Film and advertising studios shoot one camera move many times over, so that separate passes line up in the finished picture. They need a six-axis motion control camera robot arm that carries a cinema camera through the same move, all day, on an indoor stage. An orbit round the subject must be able to close on itself, and the wrist must stay slim enough to keep out of shot.

The buyer is an integrator who builds the arm into one customer's stage. He bolts it to a prepared floor plate, connects his own control cabinet, and must be able to restore the zero of every axis on site without outside measuring gear. If power fails, the arm must hold its pose.

The maker is an ordinary machine builder, with machining, welding, sheet-metal, printing, painting and assembly shops. Its suppliers offer mouldings, extrusions, forgings, castings, cut gears, circuit boards and catalogue drive parts.

| Target or limit | Value |
|---|---|
| Volume | 60 a year |
| Reach, base axis to wrist centre | 1,611 mm |
| Payload at the flange | 16 kg |
| Mass with camera set | at most 300 kg |
| Speed, axes 1 to 3 | at least 140°/s |
| Speed, axes 4 and 5 | at least 300°/s |
| Speed, axis 6 | at least 550°/s |
| Repeatability | ±0.1 mm |
| Turn at the base | no blind sector |
| Last 250 mm behind the wrist's bend axis, camera cables apart | inside a 170 mm circle |
| Supply | 400 V three-phase, 9 kW for the drives |
| Floor plate | four M20 on a 400 mm square |
| Tool flange | ISO 9409-1-50 |
| Camera | two 1/4-20 threads, 50 mm apart |

The designer's answer:

**What the stretched arm weighs on its joints**

The worst static case is the arm held out level with 16 kg, its centre 150 mm ahead of the flange. I estimate the link at 23 kg, the forearm with its motors at 32 kg, and fork and hand at 8 kg. About the shoulder that is (23 × 0.34 + 32 × 0.7 + 8 × 1.3 + 16 × 1.62) × 9.81 = about 650 N m. About the elbow it is near 200 N m. The base bearing sees 650 + 79 × 9.81 × 0.26 = 850 N m, plus the column's own share.

**Splitting 1,611 mm**

The shoulder stands 260 mm out from the base axis. The link is 680 mm long, and the forearm 670 mm with a 35 mm drop: 260 + 680 + 671 = 1,611 mm. With the shoulder on the base axis, the payload's lever about it would grow by 260 mm, which adds 41 N m for the payload alone and lengthens the link or the forearm.

**Turning, lifting and bending the arm**

Play matters most here. A planetary gear with 3 arcminutes of it lets the wrist float 1.2 mm at 1.35 m. I use two-stage cycloidal reducers, whose own bearings also serve as the joint bearings. The main ones bear a 2,800 N m tilting moment, and twice that in an emergency stop. With the arm over a corner of the base, that worst case puts about 5,600 / 0.566 = 9.9 kN on the opposite floor bolt.

Taking 80% efficiency:

- **A1 and A2:** a 9 N m motor through 120 or 121 to 1 gives 860 and 870 N m, against 650 needed at A2. Peak is 2,400 N m.
- **A3:** a 4.3 N m motor through 126 to 1 is held to the reducer's 410 N m, against 200.

At 156°/s the main motors turn at about 3,150 rpm, within their 3,300. Ten M12 screws on an 88 mm circle join the link to its reducer. At 50 kN each and 0.15 friction they hold 3,300 N m, against the 2,400 N m peak.

**Keeping the wrist slim**

Three 60 mm square motors at the wrist would fill the 170 mm circle before any gearing went in. They go behind the elbow instead, where they help to balance the forearm. Moving 6.3 kg from 0.5 m ahead of the elbow to 0.22 m behind it takes 44 N m off A3.

Their torque travels through three nested steel shafts: a 32 mm tube, a 22 mm tube and a 12 mm shaft, with 1 mm of air between each. The reducers could sit at the motors, but then the centre shaft would carry 21 N m and twist by about 5° over its length. With strain wave gears at the joints it carries 21/50 = 0.4 N m before losses, so I chose small belts and module 1 bevels; their ratings have still to be checked against the peak torques. Any play in them is divided by 50 or more.

At A6's full 615°/s the centre shaft turns at 5,125 rpm. On its end bearings alone, 647 mm apart, it would whirl near 3,500. A third bearing halfway, seated in the 22 mm tube, makes shaft and tube bend together, which I estimate lifts that to about 7,000.

The elbow's input gear crosses above these shafts. The 35 mm drop leaves 35 − 11 − 19 = 5 mm between it and the guard tube.

The roll, bend and flange reducers limit those axes to 63, 52 and 21 N m.

**Castings for sixty a year**

The large bodies are sand cast and then milled on their seats; that volume justifies patterns. Draft is 1.5° on most faces. The base is grey iron and the column ductile iron, since they move least. Link, forearm housing and fork are A356 aluminium, because their weight loads the shoulder.

A welded steel link was the alternative. It would need its bearing faces machined after welding all the same, and steel is three times as dense. The cored link has 13 mm walls. Just past the shoulder's bolted hub, where the lower opening cuts it, the side walls alone give 2 × 1,070 × 77.5² / 84 = 153,000 mm³, so the 2,400 N m peak makes 16 MPa.

Most round wrist parts are turned from 6061, 7075 or C45. The drum is 2 mm steel sheet, laser cut and rolled. The two belt covers are printed in PA12.

**A full turn, and still a stop**

A1 covers ±185°, so a fixed lug would block it. A pin under the column drags a loose ring 25° each way, and the ring's lug meets the buffers. A2, A3 and A5 meet polyurethane buffers directly. All four stops lie 2° past the working range.

**Cables**

The A1 motor and gear fill the base axis, so neither a slip ring nor a central hose fits. The motor harness rolls in two sleeved loops round the pedestal, climbs inside the column and follows a conduit to the elbow. Two junction boxes branch it to the motors. Camera leads stay outside, in bows that pay out as A1, A2 and A3 move.

**Building and servicing it**

1. Bolt the A1 reducer to the base, then lower the column with its hub and lid.
2. Fit the A2 drive, the link, then the forearm housing with its A3 reducer, and the A3 motor last.
3. Build the wrist on a bench, slide its shafts into the forearm and bolt its collar.
4. Add pulleys, belts, motor plate and motors from behind. A hatch gives access to both motor belts.
5. Wire, fill with oil and grease, and set the zeros.

Each axis has a sprung gauge pin that drops into a notch across the joint. A hand probe reads the pin, and is the one measuring tool that the integrator needs.

**Check against the brief**

The arm can't be released until the tray for the camera cables has edge trim on its rim and has passed its trial, the hand probe is among the parts supplied, and the calculations and tests still open below are done.

| Target | Verdict |
|---|---|
| 60 a year | not shown: the processes suit it, but the hours per arm have to be worked out; not costed |
| Same move all day | not shown: A2's static 650 N m lies within its rated 870, but motor heat over a day's moves and the life of gears, belts and cables must be calculated |
| Reach 1,611 mm | met |
| Payload 16 kg | met with its centre up to 150 mm ahead of the flange and 100 mm off its axis: 157 N × 0.283 m = 44 N m on A5's 52 |
| Mass 300 kg | met, 248 kg |
| Speeds | met: 156, 330 and 615°/s |
| Repeatability ±0.1 mm | to be tested |
| No blind sector | met, 370° |
| 170 mm circle | met, 152 mm over the far belt cover |
| 9 kW at 400 V | met only while the cabinet limits the moves. Without that, all six motors at full power together would miss it: their rated shaft power is 2 × 2.8 + 1.5 + 3 × 0.6 = 8.9 kW, and losses of only 5% make that 8.9 / 0.95 = 9.4 kW. At peak torque near full speed, A1 and A2 alone could take 2 × 2,400 N m × 2.72 rad/s = 13 kW before losses. The supply notes therefore ask the integrator's cabinet to keep every move under 9 kW by slowing all its axes alike, so that the camera holds its path; how far this slows the fastest moves is to be tested |
| Pose held without power | to be tested: each axis motor has a spring-applied brake, and A2's must hold 650/121 = 5.4 N m |
| Zeros on site | not yet met: six gauges on the arm give the references, and a hand probe is to read them, but it isn't in the model yet and must be added to the parts supplied with every arm. A5's gauge lies under the near belt cover, so the cover has a plugged 10 mm hole over it, which the probe's 9 mm nose passes |
| Floor plate, flange, camera threads | met: four 22 mm holes for M20 on a 400 mm square; seven M6 and a dowel on the flange's 50 mm circle; two 1/4-20 screws 50 mm apart |

One hazard I don't accept: a loop of camera cable on the floor behind the base, where people can trip over it. A tray of 2 mm aluminium sheet, 430 mm long and 158 mm wide, therefore hangs under the carrier shelf by the cable carrier's four screws. It keeps the loop 36 mm off the floor, between sides 100 mm high. Its rim is still bare sheet, on which the cables would chafe as they pay out, so it needs clip-on edge trim like the drum's. A trial must then show that the cable still pays out freely over A1's 370° and drops back into the tray.

Weak spots that stay open:

- A payload much further ahead than stated overloads the bend axis first; 16 kg more than 21/157 = 0.134 m off the flange's axis overloads A6.
- A4 and A6 have no mechanical stop and rely on the controller. The integrator must confirm that its limits will also keep each shot within the camera loop's reach.
- The hanging camera loop must be tied anew for each shot, and doesn't serve the full ranges of A4 and A6. Either it needs a guide that does, or the buyer must agree to the shorter ranges.
- The camera plate, its adapter and the gauge plate are bright aluminium, and may glint; they need a matt black finish.
- The wrist axes are coupled, so the controller must correct A5 whenever A4 moves, and A6 whenever either does.

design.py (build123d, millimetres) builds the pieces and their assembly, and ends with product, the parts list, where each made piece names the folder of its shop programs. Its other words: bodies: what moves as one, the first standing still; joins: how the copies of a body hold; joints: a tree, each at 0 in the pose drawn; stops: copies that meet at the end of a range; couples: gears, screws, belts and cables; followers: pushed along until they touch; cables: drawn only; order: each copy with the way it comes from, and how far; show: about six seconds of the product at work; stands: false if it is held, hung or bolted down; mounted: what a wall, door or bench holds; pushed: stays until it is moved on; yearly: how many are made in a year; spec: the ratings, loads, sizes and flows of such a product; drives: what moves each axis; tools: tool points with their payload; unit: two parts of one bought reducer or screw. Part 1 of 6:

FILE: design.py
"""Six-axis motion control camera robot: 1,611 mm reach, 16 kg payload, in-line wrist driven by three nested shafts."""

import math
from bisect import bisect
from collections import namedtuple
from functools import cache
from itertools import accumulate

from build123d import *


# ---------------------------------------------------------------- axes and pose
SHOULDER_X, SHOULDER_Z = 260, 675  # A2 from A1, and above the floor
LINK_L, FOREARM_L, FOREARM_DROP, HAND_L = 680, 670, 35, 115
A2_ANGLE, A3_ANGLE, A5_ANGLE = -81, 102.5, 64.5
A1_RANGE, A2_RANGE, A3_RANGE = (-185, 185), (-155, 35), (-130, 154)
A4_RANGE, A5_RANGE, A6_RANGE = (-350, 350), (-130, 130), (-350, 350)

UP, DOWN = Rot(0, 0, 0), Rot(180, 0, 0)  # each turns a piece's z that way
FRONT, BACK = Rot(0, 90, 0), Rot(0, -90, 0)
FAR, NEAR = Rot(-90, 0, 0), Rot(90, 0, 0)
SHOULDER = Pos(SHOULDER_X, 0, SHOULDER_Z)
LINK = SHOULDER * Rot(0, A2_ANGLE, 0)
ARM = LINK * Pos(LINK_L, 0, 0) * Rot(0, A3_ANGLE, 0) * Pos(0, 0, -FOREARM_DROP)
ELBOW = Pos(0, 0, FOREARM_DROP)  # A3 in the arm housing
WRIST = ARM * Pos(FOREARM_L, 0, 0)
HAND = WRIST * Rot(0, A5_ANGLE, 0)

# ---------------------------------------------------------------- shop and standard sizes
DRAFT, LEAD_IN, SLIP, PRESS, PINCH = 1.5, 0.5, 0.04, 0.04, 0.03  # degrees on castings; chamfer on seats; play of a pilot, off the shaft; interference of a stop pin, s6; nip on a clamped ring
DRILL_POINT, BLEND, SMALL_BLEND = 140, 6, 3  # degrees; radii where a boss runs into a casting
SEAL_LEAD_IN, SEAL_LEAD_ANGLE, SNUG, TIGHT = 2.5, 30, 0.01, 0.02  # the cone that leads a large O-ring in; play of a pilot that carries a bearing; interference of a pin or hub
PITCH = {3: 0.5, 4: 0.7, 5: 0.8, 6: 1, 6.35: 1.27, 8: 1.25, 10: 1.5, 12: 1.75, 32: 1.5}
CLEAR = {3: 3.4, 4: 4.5, 5: 5.5, 6: 6.6, 6.35: 7, 8: 9, 10: 11, 12: 13.5, 20: 22}
CAP_HEAD = {3: 5.5, 4: 7, 5: 8.5, 6: 10, 6.35: 9.5, 8: 13, 10: 16, 12: 18, 20: 30}  # ISO 4762; 6.35 is 1/4-20 UNC
CAP_KEY = {3: 2.5, 4: 3, 5: 4, 6: 5, 6.35: 4.8, 8: 6, 10: 8, 12: 10, 20: 17}
SUNK_HEAD = 2.24  # ISO 10642, in diameters
KEY_W, KEY_DEPTH, KEY_PROUD = 3, 1.8, 1.2  # DIN 6885; the tubes take this size too, for their walls are thin
WASHER = {5: (10, 1, 5.3), 10: (20, 2, 10.5), 12: (24, 2.5, 13)}  # ISO 7089: outside, thickness, bore
CLINCH_HOLE, BONDED_SEAL, LUG_PALM, LOCK_WASHER = 5.4, (11, 1, 6.7), 1.7, (11, 0.7, 6.4)  # self-clinching nut M4; for M6: seal, ring terminal, DIN 6798
FaceSeal = namedtuple("FaceSeal", "bore cord d depth")  # an O-ring and its recess: a quarter squeezed
FACE_SEAL, HUB_SEAL = FaceSeal(110, 2, 115.4, 1.5), FaceSeal(48, 2.5, 53, 1.9)
CORD, GROOVE_W, GROOVE_DEPTH = 1.5, 2, 1.15  # the wrist's O-rings and their grooves

# ---------------------------------------------------------------- bought drive units
Motor = namedtuple("Motor", "square chamfer length cap pilot spigot pcd screw flange shaft shaft_l key end_screw socket sockets")
MAIN_MOTOR = Motor(130, 30, 188, 16, 110, 6, 145, 8, 14, 24, 50, 8, 8, 23, (32, 88))
ELBOW_MOTOR = Motor(96, 20, 170, 10, 80, 3, 100, 6, 10, 19, 40, 6, 6, 23, (28, 72))
WRIST_MOTOR = Motor(60, 6, 155, 3, 50, 3, 70, 5, 8, 10, 20, 3, 4, 17, (20, 55))
SOCKET_L = 12
Reducer = namedtuple("Reducer", "d pilot carrier heads seat length pcd screw carrier_pcd carrier_screw carrier_n bore")
MAIN_REDUCER = Reducer(189, 160, 140, 26, 50, 74, 175, 8, 88, 12, 10, 42)
ELBOW_REDUCER = Reducer(159, 133, 112, 22, 43, 65, 147, 6, 72, 10, 8, 24)
CASE_SCREWS, CARRIER_RECESS = 16, 4
CupSet = namedtuple("CupSet", "d width pcd pitch_d boss bore boss_pcd boss_n")
BEND_SET, FLANGE_SET = CupSet(70, 7.5, 62, 50.8, 32, 16, 24, 8), CupSet(60, 6.5, 54, 43.2, 27, 10, 19, 6)
CUP_L, CUP_BOSS, CUP_SCREW, SPLINE_SCREWS, BOSS_RING = 21, 3, 5, 16, (33, 1, 15)  # the ring: outside, thickness, bore
ROLL_D, ROLL_BODY, ROLL_PCD, ROLL_FLANGE, ROLL_DEPTH, ROLL_SCREWS = 115, 90, 102, 9, 27.5, 12  # hollow strain wave unit 25
ROLL_OUT, ROLL_OUT_D, ROLL_OUT_PCD, ROLL_OUT_SCREWS, ROLL_IN, ROLL_SOCKET = 21, 76, 57, 8, 33.5, 15


class Bearing(namedtuple("Bearing", "bore d width")):
    seat = property(lambda self: self.d - (0.03 if self.d > 40 else 0.01))  # N7, or J7 for small ones
    journal = property(lambda self: self.bore + (0.01 if self.bore > 10 else 0.004))  # k5
    sliding_seat = property(lambda self: self.d + 0.005)  # H6
    bonded_seat = property(lambda self: self.d + 0.03)  # G7: the ring is set in retaining compound, and keeps its running clearance
    sliding_journal = property(lambda self: self.bore - 0.005)  # h5


B686, B6700, B688, B6800, MR148 = Bearing(6, 13, 5), Bearing(10, 15, 4), Bearing(8, 16, 5), Bearing(10, 19, 5), Bearing(8, 14, 4)
B6804, B6005, B6806, B6812 = Bearing(20, 32, 7), Bearing(25, 47, 12), Bearing(30, 42, 7), Bearing(60, 78, 10)
CROSSED = Bearing(30, 55, 10)
ELBOW_SEAL, FLANGE_SEAL, SHAFT_SEAL = Bearing(22, 35, 7), Bearing(35, 47, 7), Bearing(12, 17, 2.5)
WAVE_WASHER, WAVE_HEIGHT = (31.6, 0.4, 26.4), 1.6  # outside, thickness, bore; as fitted
COUPLING_D, COUPLING_HUB, COUPLING_GAP = 20, 10, 10  # jaw coupling size 9

# ---------------------------------------------------------------- end stops and zero gauges
Stop = namedtuple("Stop", "r buffer lead")  # the pins' radius; the buffers' length; degrees between pin and lug as they meet
A1_STOP, A1_DOG, A2_STOP, A3_STOP = Stop(125, 50, 41), Stop(130, 0, 18), Stop(113, 50, 48), Stop(100, 25, 36)
STOP_SPARE, STOP_SPIGOT, STOP_BOSS, STOP_HEAD = 2, (24, 36), 44, 30  # each stop lies so many degrees past its range
STOP_ENDS, STOP_FLANK, STOP_TILT = (-18, 15), 15, 13  # the pin's flanks lean, so that its buffers lie along the lug's path
BUFFER, BUFFER_FLOOR, WRIST_BUFFER, WRIST_BUFFER_FLOOR, WRIST_BUFFER_SCREWS = (28, 30), 8, (16, 60, 8), 4.5, 44
LUG_SPAN, LUG_GAP, LUG_CORNER, A2_LUG_ANGLE = (-13, 16), 3, 3, 7  # cast on the link
TAB_ANGLE, TAB_SPAN, STOP_RING = 218, (-21, 8), (210, 40, 189.4)  # A1 turns more than once round, so its lug is on a ring that the column drags along
TRAIL = A1_RANGE[1] + STOP_SPARE + A1_DOG.lead - 180  # how far the ring is dragged, each way
ZERO_L, LONG_ZERO_L, ZERO_PLUNGER, ZERO_NOTCH = 12, 40, (3, 4), (2, 1)  # a sprung pin drops into a notch across each joint
LONG_ZERO_STROKE = 15  # A1's gauge passes over the stop ring's lug, and its pin reaches down to a stop pin's head
A2_ZERO, A3_ZERO, A2_ZERO_R, A2_ZERO_ANGLE = -90, 90, 120, 8  # the gauged angles, 0 on the other axes; A2's gauge from its lug's middle
A4_ZERO_X, A5_ZERO_AT, A6_ZERO_X, ZERO_ARM, ZERO_ARM_R, ZERO_ARM_SCREWS = -176, (-14, -27), 76.5, (72, 12, 8), 59, (46, 60)

# ---------------------------------------------------------------- base
FOOT, FOOT_R, FOOT_T, FOOT_BOLTS, TAIL_X, TAIL_W = 480, 45, 22, 400, -335, 290
DRUM_R, DRUM_T, DRUM_TOP, SEAM_ANGLE, SEAM_GAP = 213, 2, 404, -35, 1
CURB_W, CURB_TOP, PEDESTAL_WALL, PEDESTAL_R = 14, 50, 11, (145, 106)
STRIP_W, STRIP_T, STRIP_Z, SEAM_SCREW_Z, SEAM_SCREW_OFF = 44, 6, (54, 378), (90, 205, 320), 11
DRUM_SCREW_Z, DRUM_SCREW_ANGLES, DRUM_WINDOW = 37, (20, 70, 110, 160), (110, 110, 195)  # window: width, height, centre
FRONT_EARTH, REAR_EARTH = (170, 80), (20, 80)  # each shell's earth stud: angle, height
A1_FACE = 404  # the A1 carrier's face
A1_SEAT = A1_FACE - MAIN_REDUCER.seat
PEDESTAL_TOP, STOP_RIB, STOP_RIB_CORNER, STOP_RIB_R = A1_SEAT + 5, (56, 48), 18, 119
SUMP, SUMP_FLOOR, RELIEF_R, RELIEF, DRAIN_PCD = 30, 14, 200, 6, 350
BOX_X, BOX_W, BOX_TOP, BOX_T, BOX_R, BOX_FLANGE, BOX_FLANGE_X = (-325, -191), 220, 286, 3, 3, 24, (-290, -203)
BOX_RELIEF, GASKET, GASKET_HALF = 1.5, (15, 6), 31.5  # slits beside the flanges; the foam strip between box and drum, and the angle to its edge
POWER_Y, DATA_Y, SOCKET_Z, POWER_CUT, POWER_CORNER, POWER_SCREWS = -22, 78, 216, (108, 30), 3, (130, 32)
RDC_AT, RDC_SIZE, RDC_WALL, RDC_FLOOR, RDC_LID = Pos(-312, 0, BOX_TOP + BOX_T), (160, 140, 44), 8, 4, 2
BOARD_SIZE, BOARD_T, BOARD_AT, BOARD_SCREWS, RDC_PORT = (108, 120), 1.6, Pos(-15, 0, 12), (92, 110), (54, 30)
BOARD_CORNER, BOARD_HOLE, BOARD_PLUG_X, BOARD_PLUGS_Y = 7, 3.2, 34, (0, 18, -22)  # plugs: data, A1 and A2, A3 to A6
SHELF_Z, SHELF_END, SHELF_W, SHELF_T, SHELF_LEG = 170, -530, 110, 5, 62
BASE_EARTH, BOX_EARTH = Pos(-240, -60, FOOT_T) * Rot(0, 0, 180), Pos(BOX_X[0] + BOX_T, 80, 170) * FRONT * Rot(0, 0, -90)  # earth lugs, on bare metal
CHAIN_W, CHAIN_H, CHAIN_START = 80, 92, -445
CHAIN_PATH = [(-800, 230), (-1170, 240), (-1490, 238), (-1650, 222), (-1790, 140), (-1930, 66), (-2120, 47)]
TRAY_X, TRAY_Y, TRAY_Z, TRAY_T, TRAY_TIP = (-810, -380), (-220, -62), (34, 136), 2, 40  # keeps the outside loom's loop off the floor; the tip is the end of its flange under the shelf

# ---------------------------------------------------------------- rotating column
LID_R, LID_T, LID_SCREW_PCD = 258, 8, 370
LOOM_GUARD, LOOM_GUARD_AT, LOOM_GUARD_CORNER, LOOM_GUARD_EDGE, LOOM_GUARD_SCREWS, LOOM_GUARD_SINK = (48, 60, 17), (203, 232), 6, 2, 36, 8  # keeps the outside loom off the lid's rim
COLUMN_Z, COLUMN_FOOT_R, COLUMN_FOOT_T, COLUMN_WALL = 420, 205, 22, 11
COLUMN_ROWS = [  # height; from back to front; from far to near; fullness
    (430, -188, 200, -116, 116, 3), (455, -176, 229, -106, 106, 3.2), (480, -154, 256, -98, 98, 3.6), (510, -120, 285, -86, 86, 4),
    (545, -68, 319, -62, 67, 5), (600, 12, 360, -32, 65, 6), (675, 88, 381, -12, 64, 6), (720, 124, 372, -10, 64, 6), (762, 166, 343, -10, 63, 6), (785, 200, 310, -10, 62, 6)]
RING_R, RING_FACE, A2_FACE, A2_MOTOR_Y, A2_PAD = 129, -70, -108, 36, 148
A2_SEAT = A2_FACE + MAIN_REDUCER.seat
WELL_R, SADDLE_Z, A1_MOTOR_Z = 86, 494, 462
HUB_D, HUB_FLANGE_D, HUB_PCD, HUB_SCREWS, HUB_SINK, HUB_FLOOR, HUB_PLUG_Z = 170, 228, 208, 16, 10, 22, 453
DUCT, DUCT_X, DUCT_PORT = (46, 84), -141, (-124, 468, 104)  # the harness rises here and leaves by a port on each side
CLAMP_ANGLES, CLAMP_Z, CLAMP_R = (132, -132), 205, 169  # each harness loop is clamped on the pedestal and under the lid
HOLDER_RISE, HOLDER_SCREWS, CONDUIT_D, LOOP_D = 42, 58, 34, 26
JUNCTION, JUNCTION_CENTRE, JUNCTION_NECK, JUNCTION_WALL, JUNCTION_LID, JUNCTION_SCREWS = (100, 64, 48), (26, -8), 12, 3, 2, (87, 51)  # the trunks branch here
TERMINALS_X, GLAND, GLANDS_Y, COLUMN_GLANDS_Z, ARM_GLANDS_Z = (20, 40), (13.5, 14, 9.5), (22.5, 7.5, -7.5, -22.5), (28,), (22, 37)

# ---------------------------------------------------------------- link arm
LINK_WALL, LINK_PARTING, A3_FACE = 13, 142, -122
LINK_ROWS = [  # along; across; from the inner to the outer side; fullness outside and inside
    (-90, -90, 90, 108, 164, (4, 7)), (15, -88, 88, 108, 172, (4, 7)), (80, -84, 84, 108, 190, (5, 7)), (140, -79, 79, 108, 208, (6, 7)),
    (260, -71, 71, 109, 232, (7, 7)), (400, -66, 66, 112, 242, (7, 7)), (520, -64, 64, 118, 241, (7, 7)), (600, -67, 67, 122, 230, (6, 7)),
    (665, -74, 74, 122, 213, (5, 7)), (755, -75, 75, 122, 196, (4, 7))]
LINK_HUB_T, LINK_OPENINGS = 22, ((-58, 158, 114), (548, 729, 96))  # openings in the outer wall: from, to, width
LINK_HOLDER_X, LINK_EARTH_X, SPOT_FACE = 100, 76, 3

# ---------------------------------------------------------------- arm housing
ARM_WALL, ARM_REAR, COLLAR_X, COLLAR_R, COLLAR_PCD, COLLAR_SCREWS, COLLAR_PILOT = 9, -105, 402, 73, 132, 12, 96
ARM_ROWS = [  # along; from below to above; from far to near; fullness
    (-116, -132, 132, -52, 52, 6), (-75, -128, 134, -53, 53, 5.5), (-20, -102, 132, -56, 56, 4), (40, -73, 113, -58, 58, 3), (110, -64, 78, -58, 58, 2.4),
    (200, -59, 58, -57, 57, 2.1), (300, -55, 55, -55, 55, 2), (335, -56, 56, -56, 56, 2), (360, -63, 63, -63, 63, 2), (383, -72, 72, -72, 72, 2), (412, -COLLAR_R, COLLAR_R, -COLLAR_R, COLLAR_R, 2)]
A3_SEAT, A3_BOSS_R, A3_MOTOR_Y, A3_PAD = A3_FACE + ELBOW_REDUCER.seat, 81, 72, (108, 138)
BELT_ROOM, BULKHEAD_X, BULKHEAD_CORE = (66, 226), (-80, -68), 34
CONDUIT_IN, FITTING_Y = (222, 22), 64
ARM_EARTH_AT, EARTH_GLAND_X = (20, 98), 54  # on the pad of A3's motor: along, up; where its lead enters the junction box
MOTOR_OFFSET, MOTOR_TRAVEL = 87.37, (-3.5, 1.5)  # belt 310-5M on 24 and 30 teeth; its motor slides in to take the belt, and out to tension it
SLIDE, SLIDE_T, SLIDE_SCREWS_X, SLIDE_SCREWS_Y = (96, 66), 5, (-38.5, 36.5), 44
SLIDE_TAB, JACK_DROP, JACK_L, PULLEY_HOLE = (24, 28), 14, 16, 48  # the tab: width, length
BELT_WINDOW_Z, BELT_WINDOW_X, BELT_WINDOW_FLOOR, BELT_WINDOW_CORNER = (28, 92), -81, 31, 5.5  # one over each belt, in the far wall
HATCH_Y, HATCH_X, HATCH_L, HATCH_T, HATCH_SCREW_X, HATCH_SCREWS_Z = 47.5, -68, 192, 3, -74.5, (-84, 0, 84)
A4_MOTOR_X, A5_MOTOR_X, A6_MOTOR_X = -125, -145, -165
PLATE, PLATE_R, PLATE_T, PLATE_PAD, PLATE_PAD_R, PLATE_SCREW_Y, PLATE_SCREW_Z = (104, 264), 32, 15, 66, 14, 42, (-100, -20, 20, 100)
PLATE_SLOT = (8, 6, 8)  # length, width, depth: the second dowel only keeps the plate from turning
A4_BEARING_X, A5_BEARING_X, RING_PROUD, PULLEY_L = -81, -116, 0.5, 13  # rear face; front face, and how far it stands out of its seat
OUTER_TUBE, MIDDLE_TUBE, CENTRE_D = (32, 24), (22, MR148.d + 0.02), 12  # the middle tube is honed tube, bore 14 F7: the steady bearing slides down it and floats there
GUARD_D, GUARD_WALL, GUARD_SEAT, GUARD_X = 38, 1.5, 38.2, (-72, COLLAR_X + 5)  # keeps the cables off the outer tube
STEADY_X, STEADY_SPIGOT, STEADY_SHOULDER = 205, 20, (9.8, 0.5)  # a third bearing, between the centre shaft's halves, keeps it from whirling
DRIVER_AT, DRIVER_SIZE, DRIVER_SCREWS, DRIVER_BRACKET = Pos(-30, 0, 144), (104, 76, 52), 60, (80, 4)

# ---------------------------------------------------------------- wrist, along the forearm from the wrist centre
ROLL_SEAT_X, ROLL_HOUSING_R, COLLAR_T = -205, 60, 16
ROOT_X, ROOT_R, ROOT_T, FORK_BORE, FORK_BORE_END = ROLL_SEAT_X + ROLL_OUT, 58, 16, 46, -91
FORK_X, FORK_SCREW_PCD, FORK_SCREW_ANGLES, FORK_FLANGE = ROOT_X + ROOT_T, 100, (-22, 0, 22, 158, 180, 202), 10
FORK_ROWS = [  # along; from below to above; from far to near; fullness
    (-176, -ROOT_R, ROOT_R, -ROOT_R, ROOT_R, 2), (-160, -57, 57, -56, 56, 2), (-140, -52, 52, -51, 51, 2.3), (-120, -46, 46, -50, 50, 2.8),
    (-95, -42, 42, -50, 50, 3.6), (-60, -38, 38, -50, 50, 4.5), (-35, -38, 38, -50, 50, 5), (-10, -39, 39, -50, 50, 5)]
BARREL_R, FORK_SIDE, CHEEK_HUB, CHEEK_RELIEF, THROAT_X, THROAT_Z, THROAT_FLARE = 46, 52, 33, 41, -84, 20, (20, 32)
A5_BEVEL_X, A6_BEVEL_X, FAR_SHIFT = -135, -105, 8  # belts 360-3M and 300-3M on 30 teeth
BELT_POCKET, BELT_CHANNEL, CARTRIDGE_POCKET = 8, 36, 45
ROLLER_Y, ROLLER_TRAVEL, ROLLER_POCKET, ROLLER_PIN_L = 17.5, (-3, 4), (14, 29, 3.5), 12  # a roller presses on each wrist belt's back; pocket: width, reach, corners
SLIDER, SLIDER_CORNER, SLIDER_SCREWS, SLIDER_BOSS = (37.5, 12, 5), 3, (-6, 1), (20, 34)  # boss inside the near cheek: size, face
CARTRIDGE_Z, CARTRIDGE_SEAT, CARTRIDGE_D, CARTRIDGE_FLANGE, CARTRIDGE_PCD = (20, 47), 44, 28, 43, 35  # from the gears' apex
SHIM_T, CARTRIDGE_GROOVE_Z, PLUG_SINK = 0.5, 37, 1  # shims are picked in steps of 0.02, for backlash and end play
BEARING_CAP, BEARING_CAP_PCD, COVER_PLUG_R, HAND_PLUG_Y, NOSE_PLUG_X = (35, 3), 26, 22, -4, 72
GEAR_BORE, GEAR_BACK, GEAR_PIN_Z, CROSS_END, WRIST_PULLEY_L = 8, 19, 15.5, 54, 10
COVER_WALL, COVER_FLOOR, NEAR_COVER_H, FAR_COVER_H = 2.5, 5, 9, 17
GAUGE_PLUG, GAUGE_SINK = (10, 0.5, 7.5), 13  # shuts the probe's way to A5's gauge: diameter, from, to; the hole's countersink
NEAR_COVER_R, FAR_COVER_R = (27, 36), (26, BARREL_R)  # at the rear and the front end
NEAR_COVER_SCREWS = [(x, z) for x, half in ((-72, 24), (-34, 25)) for z in (-half, half)]
FAR_COVER_SCREWS = [(x, z) for x, half in ((-102, 24), (-55, 27)) for z in (-half, half)]
BEND_SEAT_Y, INPUT_COVER_D, INPUT_COVER_T, INPUT_COVER_PCD, INPUT_COVER_SCREWS = 38, 86, 3, 77.5, 12
HAND_R, HAND_SIDE, NECK_R, NECK_X = 43, 32, 39, (47, 66)
FLANGE_SET_X, NOSE_SPIGOT, NOSE_START, NOSE_END, NOSE_PCD, NOSE_SCREWS = 54, 64, 50, 88, 71, 8
CROSSED_X, RETAINER_X, CLAMP_DISC_D, RETAINER_GAP = 80, (94, 100), 37, 0.3  # the gap lets the retainer bear on the bearing
CLAMP_DISC_T = CROSSED_X - FLANGE_SET_X - CUP_L
CLAMP_RIM_D, CLAMP_RIM_X = 44, CROSSED_X - 1  # the disc's rim brings A6's notch up to its gauge, and ends short of the bearing's outer ring
FLANGE_D, FLANGE_T, FLANGE_PCD, FLANGE_RECESS = 63, 14, 50, 31.5  # ISO 9409-1-50, M6 and a 6 H7 dowel
GAUGE_X, GAUGE_SIZE, GAUGE_Y, GAUGE_T, GAUGE_SCREWS, GAUGE_BOSS = 57, (18, 48), -36.5, 2.5, (-8, 4), (13, 4, 16)  # the boss: diameter, height, place

# ---------------------------------------------------------------- camera, along A6 from the wrist centre
ADAPTER, ADAPTER_X, CAMERA_PLATE_Z, CAMERA_PLATE_W, CAMERA_PLATE_STEP = 76, (107, 121), (-157, 38), 76, 128
CAMERA_X, CAMERA_Z, CAMERA_W, CAMERA_SCREWS_Z, CAMERA_SOCKET_X = (136, 304), (-158, -56), 108, (-135, -85), 276
LENS_X, MOUNT_D, LENS_Z, LENS_D = 200, 72, (-26, 62), 114
WING_D, WING_Z = 68, (-5, -3)  # PL mount, 54 mm throat
MATTE_X, MATTE_Z, MATTE_W = (112, 258), 136, 184
ROD_D, ROD_SPAN, ROD_DROP, ROD_END, ROD_BRACKET = 15, 60, 85, 112, (30, 92, 16)  # 15 mm lightweight support


# ================================================================ modelling helpers
Hole = namedtuple("Hole", "kind place d depth")  # place: the mouth, with z out of the metal


def ring(at, pcd, count, start=0):
    """Places on a bolt circle."""
    return [at * Rot(0, 0, start + 360 * k / count) * Pos(pcd / 2, 0, 0) for k in range(count)]


def grid(at, xs, ys):
    return [at * Pos(x, y, 0) for x in xs for y in ys]


def both(size):
    return -size / 2, size / 2


def lifted(places, height):
    return [place * Pos(0, 0, height) for place in places]


def opposite(places, thickness):
    """The same holes, seen from the other face of a wall."""
    return [place * Pos(0, 0, -thickness) * DOWN for place in places]


def holes(kind, places, d, depth):
    """Kinds: drill, tap, ream; sink (countersink); bore (flat floor); seat (a bore that fits, with a lead-in); gland (a seat that an O-ring enters)."""
    return [Hole(kind, place, d, depth) for place in (places if isinstance(places, list) else [places])]


def hole_profile(kind, d, depth):
    point = lambda r, z: [(r, z), (0, z - r / math.tan(math.radians(DRILL_POINT / 2)))]
    r = d / 2
    if kind == "tap":
        core = r - PITCH[d] / 2
        return [(0, 0), (r, 0), (r, -depth), (core, -depth), *point(core, -depth - 3 * PITCH[d])]
    if kind == "ream":
        return [(0, 0), (r, 0), (r, -depth), (r - 0.1, -depth), *point(r - 0.1, -depth - 1.5)]
    if kind == "seat":
        return [(0, 0), (r + LEAD_IN, 0), (r, -LEAD_IN), (r, -depth), (0, -depth)]
    if kind == "gland":
        return [(0, 0), (r + SEAL_LEAD_IN * math.tan(math.radians(SEAL_LEAD_ANGLE)), 0), (r, -SEAL_LEAD_IN), (r, -depth), (0, -depth)]
    return {"drill": [(0, 0), (r, 0), *point(r, -depth)], "bore": [(0, 0), (r, 0), (r, -depth), (0, -depth)], "sink": [(0, 0), (r, 0), (0, -r)]}[kind]


def spun(profile):
    """A solid of revolution about z from (radius, z) corners."""
    return Solid.revolve(Face(Wire.make_polygon([(r, 0, z) for r, z in profile])), 360, Axis.Z)


def turned(profile, at=UP, mode=Mode.ADD):
    add(at * spun(profile), mode=mode)


def cut_holes(features):
    for kind in ("bore", "seat", "gland", "drill", "tap", "ream", "sink"):
        for size in sorted({(h.d, h.depth) for h in features if h.kind == kind}):
            tool = spun(hole_profile(kind, *size))
            add([h.place * tool for h in features if h.kind == kind and (h.d, h.depth) == size], mode=Mode.SUBTRACT)


def disc(d, z0, z1, bore=0):
    return [(bore / 2, z0), (d / 2, z0), (d / 2, z1), (bore / 2, z1)]


def stepped(outside, inside=None, edge=LEAD_IN):
    """The profile of a turned piece from (diameter, from z, to z) steps, with each outside corner chamfered. A step may taper: (d0, d1)."""
    run = lambda steps: [(r / 2, z) for d, *ends in steps for r, z in zip(d if isinstance(d, tuple) else (d, d), ends)]
    points = run(outside) + run(inside or [(0, outside[0][1], outside[-1][2])])[::-1]
    points = [Vector(*p) for p, q in zip(points, points[1:] + points[:1]) if p != q]
    profile = []
    for a, b, c in zip(points[-1:] + points, points, points[1:] + points[:1]):
        come, go = (b - a).normalized(), (c - b).normalized()
        size = min(edge, 0.3 * (b - a).length, 0.3 * (c - b).length)
        profile += [b - come * size, b + go * size] if b.X > 0 and come.cross(go).Z > 0.9 else [b]
    return [(round(p.X, 3), round(p.Y, 3)) for p in profile]


def grooved(d, z0, groove, z1):
    """The steps of a spigot with an O-ring's groove, which begins at z = groove."""
    return [(d, z0, groove), (d - 2 * GROOVE_DEPTH, groove, groove + GROOVE_W), (d, groove + GROOVE_W, z1)]


def slab(at, width, height, depth, radius=0, mode=Mode.ADD, draft=0):
    """A rectangle on the place, taken down its -z by depth; with draft it grows on the way."""
    with BuildSketch(Plane(at), mode=Mode.PRIVATE) as outline:
        RectangleRounded(width, height, radius) if radius else Rectangle(width, height)
    extrude(outline.sketch, -depth, taper=-draft, mode=mode)


def boss(at, r, depth, mode=Mode.ADD):
    """A cast boss from its face down to the parting, with draft."""
    turned([(0, 0), (r, 0), (r + depth * math.tan(math.radians(DRAFT)), -depth), (0, -depth)], at, mode)


def block(x, y, z, mode=Mode.ADD):
    add(Solid.make_box(x[1] - x[0], y[1] - y[0], z[1] - z[0], Plane((x[0], y[0], z[0]))), mode=mode)


def keyseat(at, length, width=KEY_W, depth=KEY_DEPTH):
    """A round-ended keyseat along the place's x."""
    with BuildSketch(Plane(at), mode=Mode.PRIVATE) as slot:
        SlotOverall(length, width)
    extrude(slot.sketch, -depth, mode=Mode.SUBTRACT)


def on_shaft(d, z):
    """The place on a shaft along z, on its +x side, with x along the shaft."""
    return Pos(d / 2, 0, z) * FRONT


def section(x, y0, y1, z0, z1, n, mid, slope):
    """A full-cornered oval across x, widest at height mid, from where both halves lean in by slope."""
    y, half, edges = (y0 + y1) / 2, (y1 - y0) / 2, []
    for high, power in zip((z1 - mid, z0 - mid), n):
        lean = min(slope * abs(high), 0.6 * half)
        turns = [k * math.pi / 400 for k in range(401)]
        rise = [abs(math.sin(t)) ** (2 / power) if 0 < k < 400 else 0 for k, t in enumerate(turns)]
        fine = [Vector(x, y + (half - lean * r) * math.copysign(abs(math.cos(t)) ** (2 / power), math.cos(t)), mid + high * r) for t, r in zip(turns, rise)]
        run = [0, *accumulate((b - a).length for a, b in zip(fine, fine[1:]))]
        spots = [(bisect(run, s := run[-1] * k / 20) - 1, s) for k in range(1, 20)]
        points = [fine[0], *(fine[i] + (fine[i + 1] - fine[i]) * ((s - run[i]) / (run[i + 1] - run[i])) for i, s in spots), fine[-1]]
        ways = [Vector(0, -lean, way * high).normalized() * (run[-1] / 20) for way in (1, -1)]
        edges.append(Edge.make_spline(points, ways, parameters=list(range(21)), scale=False))
    return Wire(edges)


def barrel_end(row, depth, mid):
    """Rows that close an end as a barrel about the pull."""
    x, y0, y1, z0, z1, *n = row
    rows = []
    for f in (0.12, 0.2, 0.3, 0.4, 0.5, 0.6, 0.7, 0.8, 0.87, 0.93, 0.97, 0.99, 1):
        g = 1 - (1 - f) ** 4 * 1.3
        rows.append((x + depth * (1 - math.sqrt(1 - f * f)), y0 * f, y1 * f, mid + (z0 - mid) * g, mid + (z1 - mid) * g, *n))
    return rows


def evened(rows):
    """Rows at even steps, on curves through the given ones that never overshoot them."""
    steps = [math.hypot(b[0] - a[0], max(abs(v - u) for u, v in zip(a[1:5], b[1:5]))) for a, b in zip(rows, rows[1:])]
    rates = [[(v - u) / h for u, v in zip(a, b)] for a, b, h in zip(rows, rows[1:], steps)]
    slopes = [rates[0], *([2 * p * q / (p + q) if p * q > 0 else 0 for p, q in zip(a, b)] for a, b in zip(rates, rates[1:])), rates[-1]]
    out, count = [], min(max(round(sum(steps) / 20), 14), 44)
    for i in range(count):
        s, k = i * sum(steps) / (count - 1), 0
        while k < len(steps) - 1 and s > steps[k]:
            s, k = s - steps[k], k + 1
        t, h = s / steps[k], steps[k]
        out.append([(1 + 2 * t) * (1 - t) ** 2 * a + t * (1 - t) ** 2 * h * p + t * t * (3 - 2 * t) * b + t * t * (t - 1) * h * q for a, b, p, q in zip(rows[k], rows[k + 1], slopes[k], slopes[k + 1])])
    return out


def sculpted(rows, at, mid=0, wall=0, barrels=False):
    """A smooth drafted body along at's x through rows (x, y0, y1, z0, z1, fullness), parted at z = mid. With wall: the room inside it."""
    rows = [(*r[:5], *(r[5] if isinstance(r[5], tuple) else (r[5], r[5]))) for r in rows]
    beside = lambda rows, k: (rows[max(k - 1, 0)], rows[min(k + 1, len(rows) - 1)])
    slant = lambda a, b, i: math.hypot(1, (b[i] - a[i]) / (b[0] - a[0]))
    rows = [(r[0], *(r[i] + wall * slant(*beside(rows, k), i) * (1 if i % 2 else -1) for i in range(1, 5)), *r[5:]) for k, r in enumerate(rows)]
    if barrels:
        first, last = (rows[0][0] + wall, *rows[0][1:]), (rows[-1][0] - wall, *rows[-1][1:])
        rows = barrel_end(first, first[2], mid) + rows[1:-1] + barrel_end(last, -last[2], mid)[::-1]
    rows = evened(rows)
    lean = [math.tan(math.radians(DRAFT)) * min(max(slant(*beside(rows, k), i) for i in (1, 2)), 4) for k in range(len(rows))]
    return Solid.make_loft([at * section(*r[:5], r[5:], mid, s) for r, s in zip(rows, lean)])


LENGTHWISE = Plane((0, 0, 0), x_dir=(1, 0, 0), z_dir=(0, -1, 0))  # rows along x, pulled toward the near side
UPRIGHT = Plane((0, 0, 0), x_dir=(0, 0, 1), z_dir=(0, 1, 0))  # rows along z, pulled toward the far side


def case_places(unit, at):
    return ring(at, unit.pcd, CASE_SCREWS, 180 / CASE_SCREWS)


def carrier_places(unit, at):
    return ring(at, unit.carrier_pcd, unit.carrier_n)


def motor_places(motor, at):
    return ring(at, motor.pcd, 4, 45)


def motor_seat(motor, at, recess=0):
    """The pilot, under an O-ring's recess if there is one, and the four threads that take a motor."""
    return holes("seat", at * Pos(0, 0, -recess), motor.pilot, motor.spigot + 1 - recess) + holes("tap", motor_places(motor, at), motor.screw, 2.5 * motor.screw)


def stop_seats(places):
    return holes("seat", places, STOP_SPIGOT[0], STOP_SPIGOT[1] + 1)


def polar(at, angle, radius):
    return at * Rot(0, 0, angle) * Pos(radius, 0, 0)


def lug_corners(stop, span, tilt=STOP_TILT):
    """Of a lug on +x, whose flanks lie flat on what they meet."""
    face = polar(polar(UP, stop.lead, stop.r), -90 - tilt, STOP_FLANK + stop.buffer)
    side = [(face * Pos(0, along, 0)).position for along in span]
    return [(p.X, -p.Y) for p in side] + [(p.X, p.Y) for p in side[::-1]]


def notch(place):
    return holes("drill", place, *ZERO_NOTCH)


def grease_ports(places, wall):
    """Threads for M6 plugs, drilled on through the wall."""
    return holes("tap", places, 6, 9) + holes("drill", places, 6 - PITCH[6], wall + 1)


def radial(angle, radius, z):
    return Rot(0, 0, angle) * Pos(radius, 0, z) * FRONT


def cartridge_places(at):
    return ring(at, CARTRIDGE_PCD, 4, 45)


# ================================================================ the castings; stock is what the foundry leaves for machining
A1_SEAT_AT = Pos(0, 0, A1_SEAT)
FOOT_PLACES = grid(Pos(0, 0, FOOT_T), both(FOOT_BOLTS), both(FOOT_BOLTS))
BOX_FOOT_PLACES = grid(Pos(0, 0, FOOT_T), (-275, -225), both(BOX_W + BOX_FLANGE + BOX_T))
CURB_PLACES = [Rot(0, 0, SEAM_ANGLE + half + angle) * Pos(DRUM_R, 0, DRUM_SCREW_Z) * FRONT for half in (0, 180) for angle in DRUM_SCREW_ANGLES]
A1_PLUG = Rot(0, 0, 90) * Pos(PEDESTAL_R[1] + 5, 0, A1_SEAT - SUMP + 6) * FRONT
A1_PIN_ANGLES = [TAB_ANGLE + side for side in both(2 * (TRAIL + A1_STOP.lead))]
A1_PINS = [polar(Pos(0, 0, PEDESTAL_TOP), angle, A1_STOP.r) for angle in A1_PIN_ANGLES]
BASE_HOLES = (holes("bore", Pos(0, 0, PEDESTAL_TOP), MAIN_REDUCER.d + 1, PEDESTAL_TOP - A1_SEAT) + stop_seats(A1_PINS)
              + holes("gland", A1_SEAT_AT, MAIN_REDUCER.pilot, SUMP) + holes("tap", case_places(MAIN_REDUCER, A1_SEAT_AT), 8, 18)
              + holes("drill", FOOT_PLACES, CLEAR[20], FOOT_T + 1) + holes("tap", BOX_FOOT_PLACES + [BASE_EARTH], 6, 12))
PEDESTAL_LEAN = math.atan2(PEDESTAL_R[0] - PEDESTAL_R[1], A1_SEAT - FOOT_T - 10)
PEDESTAL_CLAMPS = [Rot(0, 0, angle) * Pos(PEDESTAL_R[1] + (A1_SEAT - CLAMP_Z) * math.tan(PEDESTAL_LEAN), 0, CLAMP_Z) * Rot(0, 90 - math.degrees(PEDESTAL_LEAN), 0) * Rot(0, 0, 90) for angle in CLAMP_ANGLES]
LID_CLAMPS = [Rot(0, 0, angle) * Pos(CLAMP_R, 0, 0) * Rot(0, 0, 90) * DOWN for angle in CLAMP_ANGLES]
PEDESTAL_CLAMP_PLACES, LID_CLAMP_PLACES = ([place for at in clamps for place in grid(at, [0], both(HOLDER_SCREWS))] for clamps in (PEDESTAL_CLAMPS, LID_CLAMPS))
BASE_DRAINS = holes("drill", ring(Pos(0, 0, FOOT_T), DRAIN_PCD, 6), 6.6, FOOT_T)
BASE_JIG_HOLES = holes("tap", CURB_PLACES, 5, CURB_W + 2) + holes("tap", PEDESTAL_CLAMP_PLACES, 5, PEDESTAL_WALL + 4) + holes("tap", A1_PLUG, 10, 16) + holes("drill", A1_PLUG, 8.5, 34)


def foot_outline(grow=0):
    with BuildSketch() as foot:
        RectangleRounded(FOOT + 2 * grow, FOOT + 2 * grow, FOOT_R + grow)
        with Locations((TAIL_X / 2, 0)):
            RectangleRounded(2 * grow - TAIL_X, TAIL_W + 2 * grow, 15 + grow)
        fillet(foot.vertices().filter_by(lambda v: abs(v.X + FOOT / 2 + grow) < 0.01 and abs(v.Y) < TAIL_W / 2 + 5), 12 - grow)
    return foot.sketch


def base_outside(stock=0):
    lean = math.tan(math.radians(DRAFT))
    with BuildPart() as base:
        loft([Pos(0, 0, -stock) * foot_outline((FOOT_T + stock) * lean), Pos(0, 0, FOOT_T + stock) * foot_outline(-stock * lean)])
        curb, top = DRUM_R - CURB_W, PEDESTAL_TOP + stock
        if stock:  # the floor inside the curb stays as cast
            turned([(0, FOOT_T), (curb - 6, FOOT_T), (curb - 2, FOOT_T + 4), (curb - 1, CURB_TOP), (0, CURB_TOP)], mode=Mode.SUBTRACT)
        turned([(0, -stock), (RELIEF_R + RELIEF + stock, -stock), (RELIEF_R, RELIEF), (0, RELIEF)], mode=Mode.SUBTRACT)  # it stands on its rim only
        turned([(DRUM_R + 1.3 * stock, FOOT_T), (DRUM_R + stock, CURB_TOP), (curb, CURB_TOP), (curb - 2, FOOT_T + 4), (curb - 6, FOOT_T)])
        turned([(0, FOOT_T), (PEDESTAL_R[0] + 8, FOOT_T), (PEDESTAL_R[0], FOOT_T + 10), (PEDESTAL_R[1] + (A1_SEAT - top) * math.tan(PEDESTAL_LEAN), top), (0, top)])
        for angle in A1_PIN_ANGLES:  # a rib under each of A1's stop pins
            slab(polar(Pos(0, 0, top), angle, STOP_RIB_R), *(size - 2 * stock * lean for size in STOP_RIB), top - FOOT_T + 1, STOP_RIB_CORNER, draft=1.05)
        if stock:
            boss(Pos(0, 0, A1_SEAT - SUMP + stock) * DOWN, MAIN_REDUCER.pilot / 2 - stock - 1, SUMP + PEDESTAL_TOP - A1_SEAT, Mode.SUBTRACT)
    return base.part


def base_room(below=0):
    roof, top, foot = A1_SEAT - SUMP - SUMP_FLOOR, PEDESTAL_R[1] - PEDESTAL_WALL + 6, PEDESTAL_R[0] - PEDESTAL_WALL
    return spun([(0, -below), (foot, -below), (foot, FOOT_T + 10), (top, roof - 10), (top - 10, roof), (0, roof)])


@cache
def make_base_frame():
    with BuildPart() as base:
        add(base_outside())
        add(base_room(), mode=Mode.SUBTRACT)
        cut_holes(BASE_HOLES + BASE_DRAINS + BASE_JIG_HOLES)
    return base.part


COLUMN_BELOW = Pos(0, 0, COLUMN_Z) * DOWN
A2_SEAT_AT, A2_MOTOR_AT = SHOULDER * Pos(0, A2_SEAT, 0) * NEAR, SHOULDER * Pos(0, A2_MOTOR_Y, 0) * FAR
RING_AT = SHOULDER * Pos(0, RING_FACE, 0) * NEAR
A2_PINS = [polar(RING_AT, A2_LUG_ANGLE - end - side, A2_STOP.r) for end, side in zip(A2_RANGE, both(2 * (A2_STOP.lead + STOP_SPARE)))]
DOG_AT = polar(Pos(0, 0, COLUMN_Z), TAB_ANGLE - 180, A1_DOG.r) * DOWN * Rot(0, 0, 180)  # a stop pin without buffers, which drags the ring
A1_ZERO_AT = polar(Pos(0, 0, COLUMN_Z), A1_PIN_ANGLES[1], A1_STOP.r) * DOWN  # its notch is on a stop pin's head
HUB_PLACES, LID_PLACES = ring(COLUMN_BELOW, HUB_PCD, HUB_SCREWS, 180 / HUB_SCREWS), ring(COLUMN_BELOW, LID_SCREW_PCD, 6, 30)
PORTS_AT = [Pos(DUCT_PORT[0], 0, DUCT_PORT[1]) * way * Pos(0, 0, DUCT_PORT[2]) for way in (NEAR, FAR)]
A2_PLUGS = [SHOULDER * Rot(0, angle, 0) * Pos(0, -16, RING_R + 1.5) for angle in (0, 135)]  # each gear room has two ports: lubricant in, and out
COLUMN_HOLES = (holes("seat", COLUMN_BELOW, HUB_D, COLUMN_FOOT_T + 2) + holes("tap", HUB_PLACES, 8, 13) + holes("tap", LID_PLACES, 6, 12)
                + holes("bore", RING_AT, MAIN_REDUCER.d + 3, A2_SEAT - RING_FACE) + holes("gland", A2_SEAT_AT, MAIN_REDUCER.pilot, 26)
                + holes("tap", case_places(MAIN_REDUCER, A2_SEAT_AT), 8, 18) + stop_seats(A2_PINS + [DOG_AT])
                + holes("tap", A1_ZERO_AT, 6, COLUMN_FOOT_T) + notch(polar(RING_AT, A2_LUG_ANGLE + A2_ZERO_ANGLE - A2_ZERO, A2_ZERO_R))
                + holes("bore", A2_MOTOR_AT, FACE_SEAL.d, FACE_SEAL.depth) + motor_seat(MAIN_MOTOR, A2_MOTOR_AT, FACE_SEAL.depth)
                + holes("tap", PORTS_AT, 32, 16) + holes("bore", PORTS_AT, 32 - PITCH[32], 24))
COLUMN_JIG_HOLES = holes("tap", A2_PLUGS, 10, 14) + holes("drill", A2_PLUGS, 8.5, 62)


@cache
def column_outside(stock=0):
    lean = math.tan(math.radians(1.05))
    with BuildPart() as column:
        turned(disc(2 * COLUMN_FOOT_R, COLUMN_Z - 3 * stock, COLUMN_Z + COLUMN_FOOT_T + 1))
        with BuildSketch(Plane.YZ):  # the foot thins both ways from the parting
            reach, top, low = COLUMN_FOOT_R + 5, COLUMN_Z + COLUMN_FOOT_T, COLUMN_Z - stock
            Polygon((-reach, low), (0, low - reach * lean * bool(stock)), (reach, low), (reach, top - reach * lean), (0, top), (-reach, top - reach * lean), align=None)
        extrude(amount=reach, both=True, mode=Mode.INTERSECT)
        add(sculpted([(z, x0, x1, -near, -far, n) for z, x0, x1, far, near, n in COLUMN_ROWS], UPRIGHT))
        fillet(column.edges(Select.NEW), BLEND)
        rim = RING_R - RING_FACE * math.tan(math.radians(DRAFT))
        turned([(0, stock), (RING_R - 2 - stock, stock), (RING_R, -2), (rim, RING_FACE), (rim - 1, RING_FACE - 6), (rim - 7, RING_FACE - 14), (A2_PAD / 2, RING_FACE - 24), (0, RING_FACE - 24)], RING_AT)
        slab(A2_MOTOR_AT * Pos(0, 0, stock), A2_PAD - stock / 20, A2_PAD - stock / 20, A2_MOTOR_Y + stock - 1, 20, draft=DRAFT)
        fillet(column.edges(Select.NEW), SMALL_BLEND)
        for port in PORTS_AT:
            boss(port * Pos(0, 0, stock), 22 - stock / 40, 60 + stock)
            fillet(column.edges(Select.NEW), SMALL_BLEND)
    return column.part

@cache
def column_rooms(stock=0, prints=0):
    """The motor well, the hollow leg, the harness duct and the gear room, each with its core prints."""
    inside = sculpted([(z, x0, x1, -near, -far, n) for z, x0, x1, far, near, n in COLUMN_ROWS[:7]], UPRIGHT, wall=COLUMN_WALL)
    deck, below, wall = COLUMN_Z + COLUMN_FOOT_T + 1, COLUMN_Z - 1 - prints, WELL_R + COLUMN_WALL + 4
    with BuildPart() as well:
        turned([(0, below), (HUB_D / 2 - stock - 1, below), (HUB_D / 2 - stock - 1, deck - 4), (HUB_D / 2 - 1, deck - 1), (WELL_R, deck + 2), (WELL_R, SADDLE_Z + 1), (0, SADDLE_Z + 1)])
        slab(Pos(0, 0, 710), 2 * WELL_R + 2, 250, 710 - SADDLE_Z, 10)
        slab(Pos(10, -WELL_R - 39, 461) * NEAR, 64, 26, 56, 8)  # drain window, and the way to the hub's oil plug
    with BuildPart() as leg:
        add(inside)
        block((wall, 400), (-150, 150), (deck + 4, 615), Mode.INTERSECT)
        turned(disc(2 * 108, -150, 150), RING_AT, Mode.SUBTRACT)
        for place in (*A2_PINS, DOG_AT, A2_PLUGS[1]):
            turned(disc(STOP_BOSS, -STOP_SPIGOT[1] - 9, 0), place, Mode.SUBTRACT)
        slab(Pos(152, 0, deck + 10), 52, 100, deck + 10 - below, 15)
        turned(disc(50, 0, 125), Pos(190, 0, 505) * FAR)
    with BuildPart() as duct:
        add(inside)
        block((-250, -wall), (-150, 150), (deck + 1, 600), Mode.INTERSECT)
        slab(Pos(DUCT_X, 0, deck + 8), *DUCT, deck + 8 - below, 15)
        turned(disc(26, -DUCT_PORT[2] - 1 - prints, DUCT_PORT[2] + 1 + prints), Pos(DUCT_PORT[0], 0, DUCT_PORT[1]) * FAR)
    seat, pilot = MAIN_REDUCER.pilot / 2 - stock - 1, MAIN_MOTOR.pilot / 2 - 5
    gears = SHOULDER * FAR * spun([(0, RING_FACE - 1 - prints), (seat, RING_FACE - 1 - prints), (seat, A2_SEAT + 24), (MAIN_REDUCER.pilot / 2 - 5, A2_SEAT + 27), (70, 4), (pilot, 16), (pilot, A2_MOTOR_Y + 1 + prints), (0, A2_MOTOR_Y + 1 + prints)])
    return well.part, leg.part, duct.part, gears


@cache
def make_column():
    with BuildPart() as column:
        add(column_outside())
        for room in column_rooms():
            add(room, mode=Mode.SUBTRACT)
        cut_holes(COLUMN_HOLES + COLUMN_JIG_HOLES)
    return column.part


LINK_HUBS = ((MAIN_REDUCER, 0, A2_FACE), (ELBOW_REDUCER, LINK_L, A3_FACE))  # the reducer, where along the link, its carrier's face
LUGS_AT = [Pos(0, RING_FACE - LUG_GAP, 0) * FAR * Rot(0, 0, -A2_LUG_ANGLE), Pos(LINK_L, A3_SEAT - LUG_GAP, 0) * FAR * Rot(0, 0, 180)]  # on each hub's axis, level with its lug's top
LUG_ZEROS = [polar(LUGS_AT[0], -A2_ZERO_ANGLE, A2_ZERO_R), polar(LUGS_AT[1], 0, A3_STOP.r)]
HOLDER_AT = Pos(LINK_HOLDER_X, A2_FACE - LINK_HUB_T, 0) * NEAR
HOLDER_PLACES, LINK_EARTH = grid(HOLDER_AT, [0], both(HOLDER_SCREWS)), HOLDER_AT * Pos(LINK_EARTH_X - LINK_HOLDER_X, 0, 0) * Rot(0, 0, 90)
LINK_HOLES = [hole for unit, x, face in LINK_HUBS for hole in
              holes("seat", Pos(x, face + CARRIER_RECESS, 0) * FAR, unit.carrier, CARRIER_RECESS) + holes("bore", Pos(x, face, 0) * FAR, HUB_SEAL.d, HUB_SEAL.depth)
              + holes("drill", carrier_places(unit, Pos(x, face, 0) * FAR), CLEAR[unit.carrier_screw], LINK_HUB_T + 1)]
LINK_HOLES += holes("tap", HOLDER_PLACES, 5, 11) + holes("tap", LINK_EARTH, 6, 12) + holes("tap", LUG_ZEROS, 6, ZERO_L + 1)
LUG_DEPTHS = [zero.position.Y - face + LINK_HUB_T + SPOT_FACE for zero, (_, _, face) in zip(LUG_ZEROS, LINK_HUBS)]  # to the link's floor, from where the probe reaches the gauge
LINK_PROBE_HOLES = [Hole("drill", *opposite([zero], depth), 10, depth - ZERO_L - 1) for zero, depth in zip(LUG_ZEROS, LUG_DEPTHS)]
LINK_HOLES += [Hole("bore", Pos(x, face - LINK_HUB_T - SPOT_FACE, 0) * NEAR, unit.carrier_pcd + WASHER[unit.carrier_screw][0] + 1, SPOT_FACE) for unit, x, face in LINK_HUBS]
LINK_HOLES += holes("bore", lifted([HOLDER_AT], SPOT_FACE), HOLDER_SCREWS + 20, SPOT_FACE)
LINK_DRAINS = holes("drill", [Pos(x, face + 1, z) * FAR for x, face, span in ((143, A2_FACE, 48), (600, A3_FACE, 56)) for z in both(span)], 6.6, LINK_HUB_T + SPOT_FACE + 2)  # they also hold it on the mill


def link_floors():
    """The two floors under the hub screws' heads, with the length and width of the opening over each."""
    return [(Pos((x0 + x1) / 2, face - LINK_HUB_T, 0) * NEAR, x1 - x0, width) for (x0, x1, width), (_, _, face) in zip(LINK_OPENINGS, LINK_HUBS)]


@cache
def link_outside(stock=0):
    with BuildPart() as link:
        add(sculpted(LINK_ROWS, LENGTHWISE, LINK_PARTING, barrels=True))
        for (unit, x, face), lug, stop in zip(LINK_HUBS, LUGS_AT, (A2_STOP, A3_STOP)):
            depth = LINK_PARTING + face + CARRIER_RECESS + stock - 2
            boss(Pos(x, face + CARRIER_RECESS + stock, 0) * FAR, unit.carrier / 2 + 12 - stock / 40, depth)
            fillet(link.edges(Select.NEW), SMALL_BLEND)
            with BuildSketch(Plane(lug).offset(stock)) as top:
                Polygon(*lug_corners(stop, LUG_SPAN), align=None)
                fillet(top.vertices(), LUG_CORNER)
            extrude(amount=face - 8 - lug.position.Y - stock, taper=-DRAFT)
            fillet(link.edges(Select.NEW), SMALL_BLEND)
    return link.part


@cache
def link_room(prints=0):
    with BuildPart() as room:
        add(sculpted(LINK_ROWS, LENGTHWISE, LINK_PARTING, LINK_WALL, barrels=True))
        for (at, length, width), side in zip(link_floors(), ((-100, LINK_OPENINGS[0][1] + 8), (LINK_OPENINGS[1][0] - 8, LINK_L + 100))):
            block(side, (at.position.Y - SPOT_FACE, 0), (-100, 100), Mode.SUBTRACT)  # the hub walls are thicker
            top = LINK_ROWS[5][4] + prints + at.position.Y
            with BuildSketch(Plane(at).offset(SPOT_FACE)):
                SlotOverall(length, width)
            extrude(amount=top - SPOT_FACE)
    return room.part


@cache
def make_link_arm():
    with BuildPart() as link:
        add(link_outside())
        add(link_room(), mode=Mode.SUBTRACT)
        cut_holes(LINK_HOLES + LINK_PROBE_HOLES + LINK_DRAINS)
    return link.part


A3_SEAT_AT, A3_MOTOR_AT = ELBOW * Pos(0, A3_SEAT, 0) * NEAR, ELBOW * Pos(0, A3_MOTOR_Y, 0) * FAR
A3_PIN, A3_NOTCH = polar(A3_SEAT_AT, sum(A3_RANGE) / 2, A3_STOP.r), polar(A3_SEAT_AT, 180 + A3_ZERO, A3_STOP.r)  # one pin ends both ways
ARM_REAR_AT, COLLAR_AT = Pos(ARM_REAR, 0, 0) * BACK, Pos(COLLAR_X, 0, 0) * FRONT
PLATE_PLACES, PLATE_DOWELS = grid(ARM_REAR_AT, PLATE_SCREW_Z, both(2 * PLATE_SCREW_Y)), grid(ARM_REAR_AT, [0], both(2 * PLATE_SCREW_Y))
COLLAR_PLACES = ring(COLLAR_AT, COLLAR_PCD, COLLAR_SCREWS, 15)
FITTINGS_AT = [Pos(CONDUIT_IN[0], 0, CONDUIT_IN[1]) * way * Pos(0, 0, FITTING_Y) for way in (NEAR, FAR)]
DRIVER_BRACKET_PLACES = grid(Pos(0, A3_MOTOR_Y, 102) * FAR, (-42, -12), [0])
A3_SUMP = ELBOW_REDUCER.length - ELBOW_REDUCER.seat + 8
HATCH_AT = Pos(0, HATCH_Y, 0) * FAR
HATCH_PLACES = grid(HATCH_AT, [HATCH_SCREW_X], HATCH_SCREWS_Z)
ARM_EARTH = Pos(ARM_EARTH_AT[0], A3_MOTOR_Y, ARM_EARTH_AT[1]) * FAR
ARM_HOLES = (holes("gland", A3_SEAT_AT, ELBOW_REDUCER.pilot, A3_SUMP) + holes("tap", case_places(ELBOW_REDUCER, A3_SEAT_AT), 6, 16)
             + holes("seat", A3_SEAT_AT * Pos(0, 0, -A3_SUMP), ELBOW_SEAL.d, ELBOW_SEAL.width) + holes("drill", A3_SEAT_AT * Pos(0, 0, -A3_SUMP), 25, 13)
             + stop_seats(A3_PIN) + notch(A3_NOTCH) + motor_seat(ELBOW_MOTOR, A3_MOTOR_AT) + holes("tap", DRIVER_BRACKET_PLACES, 5, 10)
             + holes("tap", FITTINGS_AT, 32, 16) + holes("bore", FITTINGS_AT, 32 - PITCH[32], 42) + holes("tap", PLATE_PLACES, 6, 14) + holes("ream", PLATE_DOWELS, 6, 9)
             + holes("seat", Pos(BULKHEAD_X[0], 0, 0) * BACK, B6806.seat, A4_BEARING_X + B6806.width - BULKHEAD_X[0]) + holes("bore", Pos(A4_BEARING_X + B6806.width, 0, 0) * BACK, GUARD_SEAT, 7.5)
             + holes("seat", COLLAR_AT, COLLAR_PILOT, 7) + holes("tap", COLLAR_PLACES, 6, 16) + holes("tap", HATCH_PLACES, 4, 9) + holes("tap", ARM_EARTH, 6, 12))
A3_PLUGS = [ELBOW * Rot(0, angle, 0) * Pos(0, A3_SEAT + A3_SUMP - 4, A3_BOSS_R + 1) for angle in (0, 22.5)]
ARM_JIG_HOLES = holes("tap", A3_PLUGS, 8, 12.5)
ARM_DRAINS = holes("drill", [Pos(x, 0, z) * way * Pos(0, 0, 60) for way in (NEAR, FAR) for x, z in ((-56, -100), (-56, 112), (310, -24))], 6.6, 45)  # they also hold it on the mill


@cache
def arm_outside(stock=0):
    lean = math.tan(math.radians(DRAFT)) * bool(stock)
    with BuildPart() as arm:
        add(sculpted(ARM_ROWS, LENGTHWISE))
        with BuildSketch():  # both end faces
            rear, front = ARM_REAR - stock, COLLAR_X + stock
            Polygon((rear, -80), (front, -80), (front + 80 * lean, 0), (front, 80), (rear, 80), (rear - 80 * lean, 0), align=None)
        extrude(amount=150, both=True, mode=Mode.INTERSECT)
        boss(A3_SEAT_AT * Pos(0, 0, stock), A3_BOSS_R - stock / 40, stock - A3_SEAT - 1)
        fillet(arm.edges(Select.NEW), BLEND)
        boss(A3_PIN * Pos(0, 0, stock), STOP_BOSS / 2 - stock / 40, stock - A3_SEAT)
        for place, width in ((A3_PIN, 30), (A3_NOTCH, 18)):  # webs to the gear room
            slab(place * Pos(-12, 0, stock), 42 - stock / 20, width - stock / 20, stock - A3_SEAT - 2, 6, draft=DRAFT)
        slab(A3_MOTOR_AT * Pos(0, -8, stock), *A3_PAD, A3_MOTOR_Y + stock, 16, draft=DRAFT)
        for place in FITTINGS_AT:
            boss(place * Pos(0, 0, stock), 24, FITTING_Y + stock - 10)
            fillet(arm.edges(Select.NEW), BLEND)
        if stock:
            boss(A3_SEAT_AT * Pos(0, 0, stock - A3_SUMP) * DOWN, ELBOW_REDUCER.pilot / 2 - stock - 1, A3_SUMP, Mode.SUBTRACT)
    return arm.part


@cache
def arm_room(prints=0):
    with BuildPart() as room:
        add(sculpted(ARM_ROWS, LENGTHWISE, wall=ARM_WALL))
        block((BULKHEAD_X[1], COLLAR_X - 26), (-100, 100), (-150, 150), Mode.INTERSECT)
        turned(disc(2 * A3_BOSS_R - 8, -A3_SUMP - 11, 0), A3_SEAT_AT, Mode.SUBTRACT)  # wall of the gear room
        turned(disc(STOP_BOSS, -STOP_SPIGOT[1] - 9, 0), A3_PIN, Mode.SUBTRACT)
        turned(disc(COLLAR_PILOT - 10, -40, 1 + prints), COLLAR_AT)
        turned(disc(BULKHEAD_CORE, -14, 2), Pos(BULKHEAD_X[0], 0, 0) * BACK)
        slab(ARM_REAR_AT * Pos(0, 0, 1 + prints), *BELT_ROOM[::-1], BULKHEAD_X[0] - ARM_REAR + 1 + prints, 28)
        turned(disc(ELBOW_MOTOR.pilot - 20, -40, 1 + prints), A3_MOTOR_AT)
    return room.part


@cache
def make_arm_housing():
    with BuildPart() as arm:
        add(arm_outside())
        add(arm_room(), mode=Mode.SUBTRACT)
        block((ARM_REAR - 1, HATCH_X), (HATCH_Y, A3_MOTOR_Y), both(PLATE[1] + 10), Mode.SUBTRACT)
        low, high = BELT_WINDOW_Z
        for z in both(low + high):  # they are open to the rear, where the motor plate shuts them
            slab(HATCH_AT * Pos(ARM_REAR, z, 0), 2 * (BELT_WINDOW_X - ARM_REAR), high - low, HATCH_Y - BELT_WINDOW_FLOOR, BELT_WINDOW_CORNER, Mode.SUBTRACT)
        cut_holes(ARM_HOLES + ARM_DRAINS + ARM_JIG_HOLES)
    return arm.part


FORK_REAR_AT = Pos(FORK_X, 0, 0) * BACK
FORK_PLACES = [FORK_REAR_AT * Rot(0, 0, angle) * Pos(FORK_SCREW_PCD / 2, 0, 0) for angle in FORK_SCREW_ANGLES]
NEAR_SIDE, FAR_SIDE = Pos(0, -FORK_SIDE, 0) * NEAR, Pos(0, FORK_SIDE, 0) * FAR
NEAR_SEATS = [Pos(x, -CARTRIDGE_SEAT, 0) * NEAR for x in (A6_BEVEL_X, 0)]
FAR_SEAT = FAR_SIDE * Pos(A5_BEVEL_X, 0, 0)
NEAR_COVER_PLACES, FAR_COVER_PLACES = [NEAR_SIDE * Pos(*p) for p in NEAR_COVER_SCREWS], [FAR_SIDE * Pos(*p) for p in FAR_COVER_SCREWS]
INPUT_COVER_PLACES = ring(FAR_SIDE, INPUT_COVER_PCD, INPUT_COVER_SCREWS, 15)
